**Hand-over: M6 cage nut for 19-inch rack rails**

The customer builds server racks and sells fixing kits to data centres. Fitters screw equipment to rails whose square holes have no thread. They need a replaceable M6 thread for each hole, so that a stripped thread never costs a rail.

**Fits into**
- Square holes of EIA-310 / IEC 60297, 9.5 x 9.5 mm. The closest pitch up the rail is 12.7 mm, and neighbouring holes may all be filled.
- Rails 1.7 to 2.6 mm thick, paint included.
- M6 x 1 rack screws, 12 to 16 mm long, driven from the front through ears up to 3 mm thick. Thread class 6H.

**In use**
- Fitted and removed by hand from behind the rail, without tools, while the rack runs. No more than 60 N of thumb force.
- Stays in the hole with no screw in it, and preferably does not rattle.
- The fitter cannot reach behind while driving the screw. The thread must not turn more than 15 degrees, even if the screw jams.
- The thread gives way at least 0.2 mm in every direction across the screw, because ears and rails never quite line up.
- Screws are tightened to 4.5 N·m.
- Dry indoor rooms, ten years without red rust.

**Limits**
- No more than 7 mm behind the rail, apart from the screw; cables run there.
- No more than 5 g each. Kits ship by air.

**Volume and price**
- 5 million a year. Works cost aim: 4 euro cents each, finished and counted into bags.

**Maker**
A general fastener and small-metalware firm. It has turning, welding, wire forming, presses, cold headers, tapping, moulding and assembly machines, its own toolroom, and outside suppliers for heat treatment, coatings, castings and springs.

## Design

Heights are measured from the front of the feet, along the screw. "Across" runs from hook to hook, "along" runs up the rail.

**1. What the rail and the screw demand**

- Tightening: 4.5 N·m / (0.2 x 0.006 m) = 3750 N of clamp load. I design for 4 kN and 5 N·m.
- Fitting: something must pass a 9.5 mm hole and then be wider than it, with 60 N at the thumb.
- Waiting: the part holds itself on any rail from 1.7 to 2.6 mm.
- Jamming: the full screw torque reaches the thread.

**2. A loose nut in a clip, two pieces**

- A one-piece clip with the thread formed in its strip is cheapest. Strip thin enough to flex by thumb is about 0.4 mm thick, less than one turn of a 1 mm pitch. It loses.
- A nut staked to the clip has enough thread but cannot float 0.2 mm.
- A separate spring behind a nut and housing adds a third piece to make, plate and feed, against a 4 cent aim.

So a thick nut lies loose in a folded cage, and the cage is its own spring.

**3. A nut wider than the hole, but within the pitch**

- The nut is 11 mm square. Centred, it reaches (11 − 9.5) / 2 = 0.75 mm past the hole on each side, so the rail backs the shoulders that carry it.
- Along the rail, 12.7 mm of pitch must hold the nut, two thicknesses of strip and the float. At 12.6 mm over the tabs, the float is (12.6 − 11) / 2 − 0.4 = 0.4 mm each way.
- The nut is 4.5 mm thick. Less two countersinks, 0.4 mm deep down to the thread's major diameter, this leaves 3.7 mm of full thread. Thread shear at 4 kN is 4000 / (π x 6 x 3.7 x 0.8) = 72 MPa; even soft, cold-heading steel C10C bears about 0.58 x 180 = 104 MPa.
- One more millimetre of nut would add about 0.75 g and break the 5 g limit.

**4. Strip thickness: the thumb decides**

The cage is C45 strip, 0.4 mm thick, hardened and tempered to 45 HRC, with a yield of about 1250 MPa. Stainless spring strip would need no plating but costs several times as much per kilogram; whether the saved plating pays for that is still to be costed.

- I estimate the pinch at 27 to 34 N at the foot of the wall and 47 to 59 N at mid wall, where the lever is 2.7 mm instead of 4.7 mm, highest on the thickest rail.
- The plate bends most beside its hole, where two webs of 3.0 mm remain. Stress: 34 N x 4.7 mm / (6.0 x 0.4² / 6) = about 1000 MPa.
- Strip of 0.5 mm would be (0.5 / 0.4)³ = 1.95 times as stiff, about 66 N even at the foot of the wall, and a quarter more stressed, right at yield.
- Taller walls would be softer, but they use up the 7 mm behind the rail.

The arched lobes widen those webs from 1.95 to 3.0 mm. The 6.6 mm plate hole lets long screws through: a 16 mm screw reaches 16 − 3 − 0.4 − 2.6 = 10 mm behind the thickest rail, and further behind a thin one.

**5. Hooks for rails of different thickness**

- The gap from foot to shoulder is 2.8 mm: the 2.6 mm rail plus 0.2 mm for the second foot to snap over.
- The necks span 9.0 mm at the throat, so they enter the hole, then lean out by 16 degrees. At the front edge of a 1.7 mm rail they span 9.6 mm when free; at that of a 2.6 mm rail, 10.7 mm. They press in the hole and draw the shoulders onto the rail. With 8 degrees of lean they would span 9.3 mm on the thin rail and hang loose.
- The feet span 12.3 mm when free, 1.4 mm past the hole on each side. Section 10 gives the reason.
- The necks are 8 mm long. With 9.0 mm between their faces, the cage can turn about 4 degrees in the hole before their corners stop it.

**6. Room to close, without losing the nut**

- The walls flare by 6 degrees. At the nut's lower edge each has 0.74 mm to close, which gives 0.74 x 8.8 / 4.7 = 1.4 mm at the toe. I estimate that fitting needs 0.9 to 1.1 mm. The nut then stops the walls at about 1000 x 1.4 / 1.125 = 1240 MPa, right at yield. If samples take a set, the walls must stand closer to the nut.
- The shoulders are square to the walls, so they turn towards flat as the legs are pressed in, and the screw does the rest. They leave a throat of 8.2 mm. Even with the nut against one wall, the other side still overlaps its shoulder by about 1 mm.
- Four tabs, 1.8 mm wide and 3.2 mm high, close the open ends.
- The nut's corners meet the walls after about 4 degrees either way.

The stack is foot 0.4, gap 2.8, shoulder 0.4, end play 0.7, nut 4.5 and plate 0.4: 9.2 mm.

**7. Making five million pairs**

- **Cage:** progressive die in annealed strip, then harden, temper, tumble, zinc plate and bake against hydrogen cracks.
  - Inside radii are 0.6 mm, or 1.5 thicknesses, and 1.2 mm at the heel. No bend exceeds 100 degrees.
  - The legs lie along the strip, so that the spring bends cross the grain.
  - The shoulders close last, over a flat mandrel. It slides out endwise through the 2.4 mm left between tab tips and shoulders.
  - Rounded notches and reliefs free the tabs for bending and leave no sharp corner to crack in hardening.
- **Nut:** upset, squared, indented and pierced from wire, then tapped, tumbled and zinc plated. Rounded corners spare the die from filling sharp ones. Both faces are alike, so it feeds either way up. Only the thread is cut.
- **Bought in:** strip, wire, and any heat treatment or plating sent out. There are no bought components; the rack screw belongs to the customer's kit.

**8. Putting the nut behind its own shoulders**

1. Plate both pieces separately, so that hidden faces are coated.
2. Nest the cage plate down.
3. Enter the nut tilted 45 degrees, one edge first, and press it flat. The legs give an estimated 0.8 mm each and spring back.
4. Check that the nut is present, floats and takes a thread gauge.
5. Snap samples into a gauge plate; count and bag.

**9. Check against the brief**

| Target | Verdict |
| --- | --- |
| 9.5 mm hole, 12.7 mm pitch | Met: 12.6 mm along, if the hooks go left and right |
| Rails 1.7 to 2.6 mm | Met for fit: 2.8 mm gap |
| M6 x 1, 6H, 12 to 16 mm screws | Length met: a 12 mm screw reaches 12 − 3 − 0.4 − 2.6 = 6.0 mm behind the rail, and the nut ends at 4.9 mm. 6H: tap with room for the zinc; gauge after plating |
| By hand, 60 N | Met at the foot of the wall: estimated 34 N. Not shown at mid wall: estimated 59 N, too near the limit; to be tested. Removal takes the same pinch |
| Stays in without a screw | Not shown yet: the feet overlap the rail by 1.4 mm a side, but by only about 0.8 mm on the thickest; to be tested |
| Preferably no rattle | Missed by the nut, which lies loose with 0.7 mm of end play until a screw holds it. Cage to be tested; doubtful at 1.7 mm, where the necks press in by only about 0.04 mm a side. The nut needs a sprung tongue and the necks more width; neither is in the model yet |
| Turn within 15 degrees | Missed from stop to stop: 2 x (4 + 4) = 16 degrees free, cage and nut together. Jammed: to be tested, estimated 6 degrees more with some set. The walls must stand closer to the nut, and the necks fill the hole better |
| Float 0.2 mm | Met once the nut is 0.2 mm clear of the plate: 0.4 mm along and 0.33 mm across, or 0.3 mm either way with a long screw in the plate's hole; about 0.27 mm across on the thickest rail. Pushed hard against the plate, the nut is held by the bends' inside radii until it slides off them |
| 4.5 N·m | Thread met on paper, 72 of 104 MPa. Not shown for the nut's faces, which may bed in (see below); hooks and shoulders to be tested |
| Ten years indoors | To be tested. Dry rooms take at most about 0.1 µm of zinc a year, so 1 µm; the coating's thickness must still be set |
| 7 mm behind the rail | Met: 6.0 mm with the shoulders seated. If an empty cage has 0.1 mm of slack a side on a 1.7 mm rail, it can slide back 0.1 / tan 16° = 0.35 mm before its leaning necks wedge in the hole, to about 6.4 mm |
| 5 g | Met: 4.5 g |
| 4 cents | Not costed, so quotes are needed before release; served by two pieces, plain carbon steel, and no machining but the thread |

Still open:
- On thin rails the ear squeezes the hooks and they keep some set. I estimate 8% surface strain at 1.7 mm and 4 kN, near what this temper bears. Samples must be tightened on that rail before release, and a cage used there may not fit a thick rail afterwards. If hooks crack, the heels need a larger radius; the customer must say whether cages change rails.
- With the hooks up and down, the 13.3 mm width does not fit the 12.7 mm pitch. The kit leaflet must show the direction, which the customer has yet to agree to.
- The nut bears on narrow strips beside the hole, at 4000 / (2 x 0.75 x 8) = 333 MPa or more, and may bed in, as soft C10C yields at about 180 MPa. It must be harder or bear wider, and retained preload needs a test.

**10. Feet short enough for a thumb at mid wall**

- Feet that span 13 mm would take 68 N at mid wall on the thickest rail, 8 N too much, because each leg would have to close by 1.3 mm at the toe.
- The first foot is already hooked when the second passes the hole, so only the second foot's length counts, and both legs share what it saves. At 12.3 mm each foot is 0.35 mm shorter. Each leg then closes by 1.3 − 0.35 / 2 = 1.125 mm, which takes 68 x 1.125 / 1.3 = 59 N.
- That margin is thin and rests on estimates. Strip 1% too thick already takes 59 x 1.01³ = 61 N, so the walls must grow into the 0.6 mm left behind the rail. Before release, samples must go into the thickest rail with less than 60 N at mid wall. Short feet also overlap the rail less, so their hold without a screw must be tested on that rail too.

design.py (build123d, millimetres) builds the pieces and their assembly, and ends with product, the parts list, where each made piece names the folder of its shop programs. Its other words: bodies: what moves as one, the first standing still; joints: a tree, each at 0 in the pose drawn; holds_by: the pair that keeps a setting, or hand, or load; flexible: thin and springy; stops: copies that meet at the end of a range; order: each copy with the way it comes from, and how far; show: about six seconds of the product at work; stands: false if it is held, hung or bolted down; mounted: what a wall, door or bench holds; part_of: the larger machine; limbs: a latch, tab or flap that bends as part of its piece; yearly: how many are made in a year; spec: the ratings, loads, sizes and flows of such a product; turn: leaves its place by turning; tools: tool points with their payload.

FILE: design.py
from math import cos, radians, sqrt, tan

from build123d import *


# Cage: back plate
T = 0.4  # strip, formed soft, then hardened and tempered to 45 HRC
HEIGHT = 9.2
PLATE_W = 12.3  # between the outer corners of the walls, which stop a turning nut before the tabs do
PLATE_HOLE = 6.6  # ISO 273 clearance for the screw's tip, which then leaves the nut 0.3 of float each way
BEND_R = 0.6  # inside: walls, tabs, shoulders and necks
LOBE_R = 3.5
NOTCH_Y = 5.25  # notches and reliefs end just past the tabs' bend
NOTCH_R = 0.6
RELIEF_R = 0.2
CORNER_R = 0.1  # tips of feet and tabs; the feet run straight for only 0.14 past the heel

# Cage: legs. The hooks mate with the 9.5 x 9.5 rail hole of EIA-310 / IEC 60297, in rails 1.7 to 2.6 thick.
# The leaning necks press on the hole's edges and draw the shoulders onto the rail's back, where they carry the nut.
# The equipment's ear presses the feet onto the rail's front; on thin rails the round hooks keep some of that set.
RAIL_T = 2.6  # the thickest
GRIP = RAIL_T + 0.2  # from foot to shoulder, with room for the second foot to snap over
THROAT_W = 8.2  # clear between the shoulders: they trap the nut even when it lies against one wall
FLARE = 6  # walls, from the vertical; the shoulders are square to them and lie flat once the legs are pressed in
NECK_BEND = 100  # the necks lean out far enough to press in the thinnest rail too
HEEL_R = 1.2  # inside
FOOT_SPAN = 12.3  # longer feet must be pinched further than a thumb can at mid wall
HOOK_L = 8
WALL_L = 10.8
TAPER_L = 1.6  # across the shoulder and its bend to the wall
TAPER_SLANT = 40  # of its edge, from the horizontal
TAPER_R = 1

# Cage: tabs
LENGTH = 12.6  # over the tabs; within the rail's closest hole pitch of 12.7
TAB_SPAN = 10.4
TAB_W = 1.8
TAB_H = 3.2

# Nut. The thread mates with the rack screw: ISO 261 M6 x 1, class 6H.
THREAD = 6
PITCH = 1
NUT_W = 11  # bears on both shoulders outside the rail's hole, and limits how far the walls close
NUT_H = 4.5
NUT_CORNER_R = 0.6
NUT_EDGE_R = 0.2
NUT_FACE_D = 14  # outside this circle the corners fall away
NUT_CHAMFER = 30
SINK_D = 6.8  # 90 degrees
NUT_GAP = 0.4  # under the back plate, within its end play of 0.7

# Motion
FLOAT = (LENGTH - NUT_W) / 2 - T  # of the nut, each way to the tabs
TWIST = 4  # degrees that the nut turns each way before the walls stop it
PINCH = 9  # degrees that each leg closes until its wall meets the nut; 6 to 7.5 let the second foot into the rail
FLEX_X = 2.6  # the back plate bows with the legs: middle of each half's flexure
NUT_PIVOT = [3.5, 0, 6.5]  # about which the nut swings into the cage

# Middle line of a leg (x, z), from the back plate down
MID_R = BEND_R + T / 2
LEAN = NECK_BEND + FLARE - 90  # necks, from the vertical
SHOULDER = Vector(1, 0).rotate(Axis.Z, FLARE)  # its direction
SEAT = Vector(THROAT_W / 2 + T + BEND_R, T + GRIP - BEND_R)  # centre of the neck's bend
CORNER = Vector(PLATE_W / 2 - T / 2, HEIGHT - T / 2)
THROAT = SEAT + SHOULDER.rotate(Axis.Z, 90 + NECK_BEND / 2) * MID_R / cos(radians(NECK_BEND / 2))
KNEE = THROAT + SHOULDER * (CORNER - THROAT).dot(SHOULDER)
HEEL = Vector(THROAT.X + (THROAT.Y - T / 2) * tan(radians(LEAN)), T / 2)
TOE = Vector(FOOT_SPAN / 2, T / 2)

FLAT_Y = LENGTH / 2 - T - BEND_R  # the tabs' bend begins here
LOBE_Y = LENGTH / 2 - LOBE_R
RELIEF_X = CORNER.X - T / 2
TAB_OUT = TAB_SPAN / 2
TAB_IN = TAB_OUT - TAB_W
TAB_MID = LENGTH / 2 - T / 2
NUT_DIAGONAL = NUT_W * sqrt(2)
NUT_DROP = (NUT_DIAGONAL - NUT_FACE_D) / 2 * tan(radians(NUT_CHAMFER))
NUT_Z = HEIGHT - T - NUT_GAP - NUT_H


def make_cage():
    """Spring-steel clip, folded from one blank: a quarter, mirrored twice."""
    top = Plane.XY.offset(HEIGHT)
    with BuildPart() as cage:
        # Wall, shoulder, neck and foot
        with BuildSketch(Plane.XZ):
            with BuildLine():
                FilletPolyline((TAB_OUT, CORNER.Y), CORNER, KNEE, THROAT, HEEL, TOE, radius=[MID_R, MID_R, MID_R, HEEL_R + T / 2])
            trace(line_width=T)
        extrude(amount=-WALL_L / 2)

        # The shoulder tapers from the wall's length to the hook's
        with BuildSketch(Plane((SEAT.X, 0, SEAT.Y + MID_R)).rotated((0, -TAPER_SLANT, 0))) as taper:
            Polygon((-HEIGHT, HOOK_L / 2), (0, HOOK_L / 2), (TAPER_L, WALL_L / 2), (-HEIGHT, WALL_L / 2), align=None)
            fillet(taper.vertices().group_by(Axis.X)[1], TAPER_R)
        extrude(amount=HEIGHT, both=True, mode=Mode.SUBTRACT)
        fillet(cage.edges().filter_by(Axis.Z).sort_by_distance((TOE.X, HOOK_L / 2, 0))[0], CORNER_R)

        # Back plate, with metal for the lobe
        with BuildSketch(top):
            Rectangle(TAB_OUT, FLAT_Y, align=Align.MIN)
            Rectangle(TAB_IN - NOTCH_R, LENGTH / 2 + T, align=Align.MIN)
        extrude(amount=-T)

        # Retaining tab; the rear pair is like the front pair
        with BuildSketch(Plane.YZ.offset(TAB_OUT)):
            with BuildLine():
                FilletPolyline((0, CORNER.Y), (TAB_MID, CORNER.Y), (TAB_MID, HEIGHT - TAB_H), radius=MID_R)
            trace(line_width=T)
        extrude(amount=-TAB_W - NOTCH_R)

        # Lobe, rounded notch between lobe and tab, and relief between tab and wall
        with BuildSketch(top) as notch:
            with Locations((0, NOTCH_Y)):
                Rectangle(TAB_IN, TAB_H, align=Align.MIN)
            with Locations((0, LOBE_Y)):
                Circle(LOBE_R, mode=Mode.SUBTRACT)
            fillet(notch.vertices().group_by(Axis.Y)[0], NOTCH_R)
        with BuildSketch(top) as relief:
            Polygon((TAB_OUT, NOTCH_Y), (TAB_OUT + 1.5 * RELIEF_R, NOTCH_Y), (RELIEF_X, WALL_L / 2), (TAB_OUT, LENGTH), align=None)
            fillet(relief.vertices().group_by(Axis.Y)[0], RELIEF_R)
        extrude(amount=-TAB_H, mode=Mode.SUBTRACT)
        fillet(cage.edges().filter_by(Axis.Y).filter_by_position(Axis.Y, FLAT_Y, LENGTH).group_by(Axis.Z)[0], CORNER_R)

        mirror(about=Plane.XZ)
        mirror(about=Plane.YZ)
        Hole(PLATE_HOLE / 2)
    return cage.part


def make_nut():
    """Cold-formed square nut, alike on both faces."""
    with BuildPart() as nut:
        with BuildSketch():
            RectangleRounded(NUT_W, NUT_W, NUT_CORNER_R)
        extrude(amount=NUT_H)
        fillet(nut.edges().filter_by(Plane.XY), NUT_EDGE_R)
        # Blunted corners
        with BuildSketch(Plane.XZ):
            Polygon((0, 0), (NUT_FACE_D / 2, 0), (NUT_DIAGONAL / 2, NUT_DROP), (NUT_DIAGONAL / 2, NUT_H - NUT_DROP),
                    (NUT_FACE_D / 2, NUT_H), (0, NUT_H), align=None)
        revolve(mode=Mode.INTERSECT)
        # The countersink on the hook side leads the screw in
        with Locations(Plane.XY.offset(NUT_H), -Plane.XY):
            CounterSinkHole(THREAD / 2, SINK_D / 2, counter_sink_angle=90)
    return nut.part


if __name__ == "__main__":
    assembly = Compound(children=[
        Location() * make_cage(),  # Cage-1
        Location((0, 0, NUT_Z)) * make_nut(),  # Nut-1
    ])

product = {
    "name": "M6 cage nut",
    "yearly": 5_000_000,
    "part_of": "19-inch rack",
    "stands": False,
    "mounted": ["Cage-1"],
    "pieces": {
        "Cage": {"folder": "cage", "material": "steel C45", "finish": "zinc steel", "flexible": True},
        "Nut": {"folder": "nut", "material": "cold-heading steel C10C", "finish": "zinc steel",
                "threads": [{"male": False, "d": THREAD, "pitch": PITCH, "from": [0, 0, 0], "to": [0, 0, NUT_H]}]},
    },
    "bodies": {"cage": ["Cage-1"], "nut": ["Nut-1"]},
    # The nut lies loose: the screw shifts it, and turns it until its corners meet the walls.
    # It also floats 0.35 each way between the walls, and has 0.7 of end play between plate and shoulders
    "joints": [{"name": "float", "type": "turn-slide", "on": "cage", "moves": "nut", "at": [0, 0, NUT_Z + NUT_H / 2],
                "axis": [0, 1, 0], "about": [0, 0, 1], "range": {"slide": [-FLOAT, FLOAT], "turn": [-TWIST, TWIST]}, "holds_by": "load"}],
    "stops": [{"joint": joint, "at": side * end, "between": ["Nut-1", "right leg"]}
              for joint, end in (("float.slide", FLOAT), ("float.turn", TWIST)) for side in (-1, 1)]
             + [{"joint": leg, "at": PINCH, "between": [leg, "Nut-1"]} for leg in ("left leg", "right leg")],
    "limbs": [{"name": name, "of": "Cage-1", "at": [side * FLEX_X, 0, CORNER.Y], "axis": [0, side, 0], "range": [0, PINCH],
               "box": [[min(side * FLEX_X, side * PLATE_W), -LENGTH, -T], [max(side * FLEX_X, side * PLATE_W), LENGTH, HEIGHT + T]]}
              for name, side in (("left leg", -1), ("right leg", 1))],
    # The nut goes in tilted, one edge first, and is pressed flat: the legs give 0.8 each and spring back behind it
    "order": [{"put": ["Cage-1"]},
              {"put": ["Nut-1"], "turn": {"at": NUT_PIVOT, "axis": [0, -1, 0], "angle": 45}, "from": [-1, 0, -1], "travel": LENGTH}],
    "show": [
        {"move": {"left leg": PINCH, "right leg": PINCH}, "seconds": 1.2},
        {"move": {"left leg": 0, "right leg": 0}, "seconds": 0.5},
        {"move": {"float.slide": FLOAT}, "seconds": 0.7},
        {"move": {"float.slide": -FLOAT}, "seconds": 1},
        {"move": {"float.slide": 0}, "seconds": 0.6},
        {"move": {"float.turn": TWIST}, "seconds": 1},
        {"move": {"float.turn": 0}, "seconds": 1},
    ],
    "spec": {
        "size": [13.3, LENGTH, HEIGHT],
        "grams": 4.5,
        "mates": [["Nut-1", "M6"], ["Cage-1", "EIA-310 square hole 9.5"]],
        # With the rack screw out, the walls are pinched and the cage is tilted out of the rail
        "swap": {"pull": [0, 0, 1], "grip": "Cage-1", "release": "right leg", "tools": False},
        # The rack screw's clamp load and tightening torque. The rail backs the shoulders, and about half of the
        # torque reaches the nut, where friction on the shoulders holds it; both are put on the nut alone
        "loads": [{"on": "Nut-1", "newtons": 4000, "way": [0, 0, -1]}, {"joint": "float.turn", "newton_metres": 5}],
    },
}
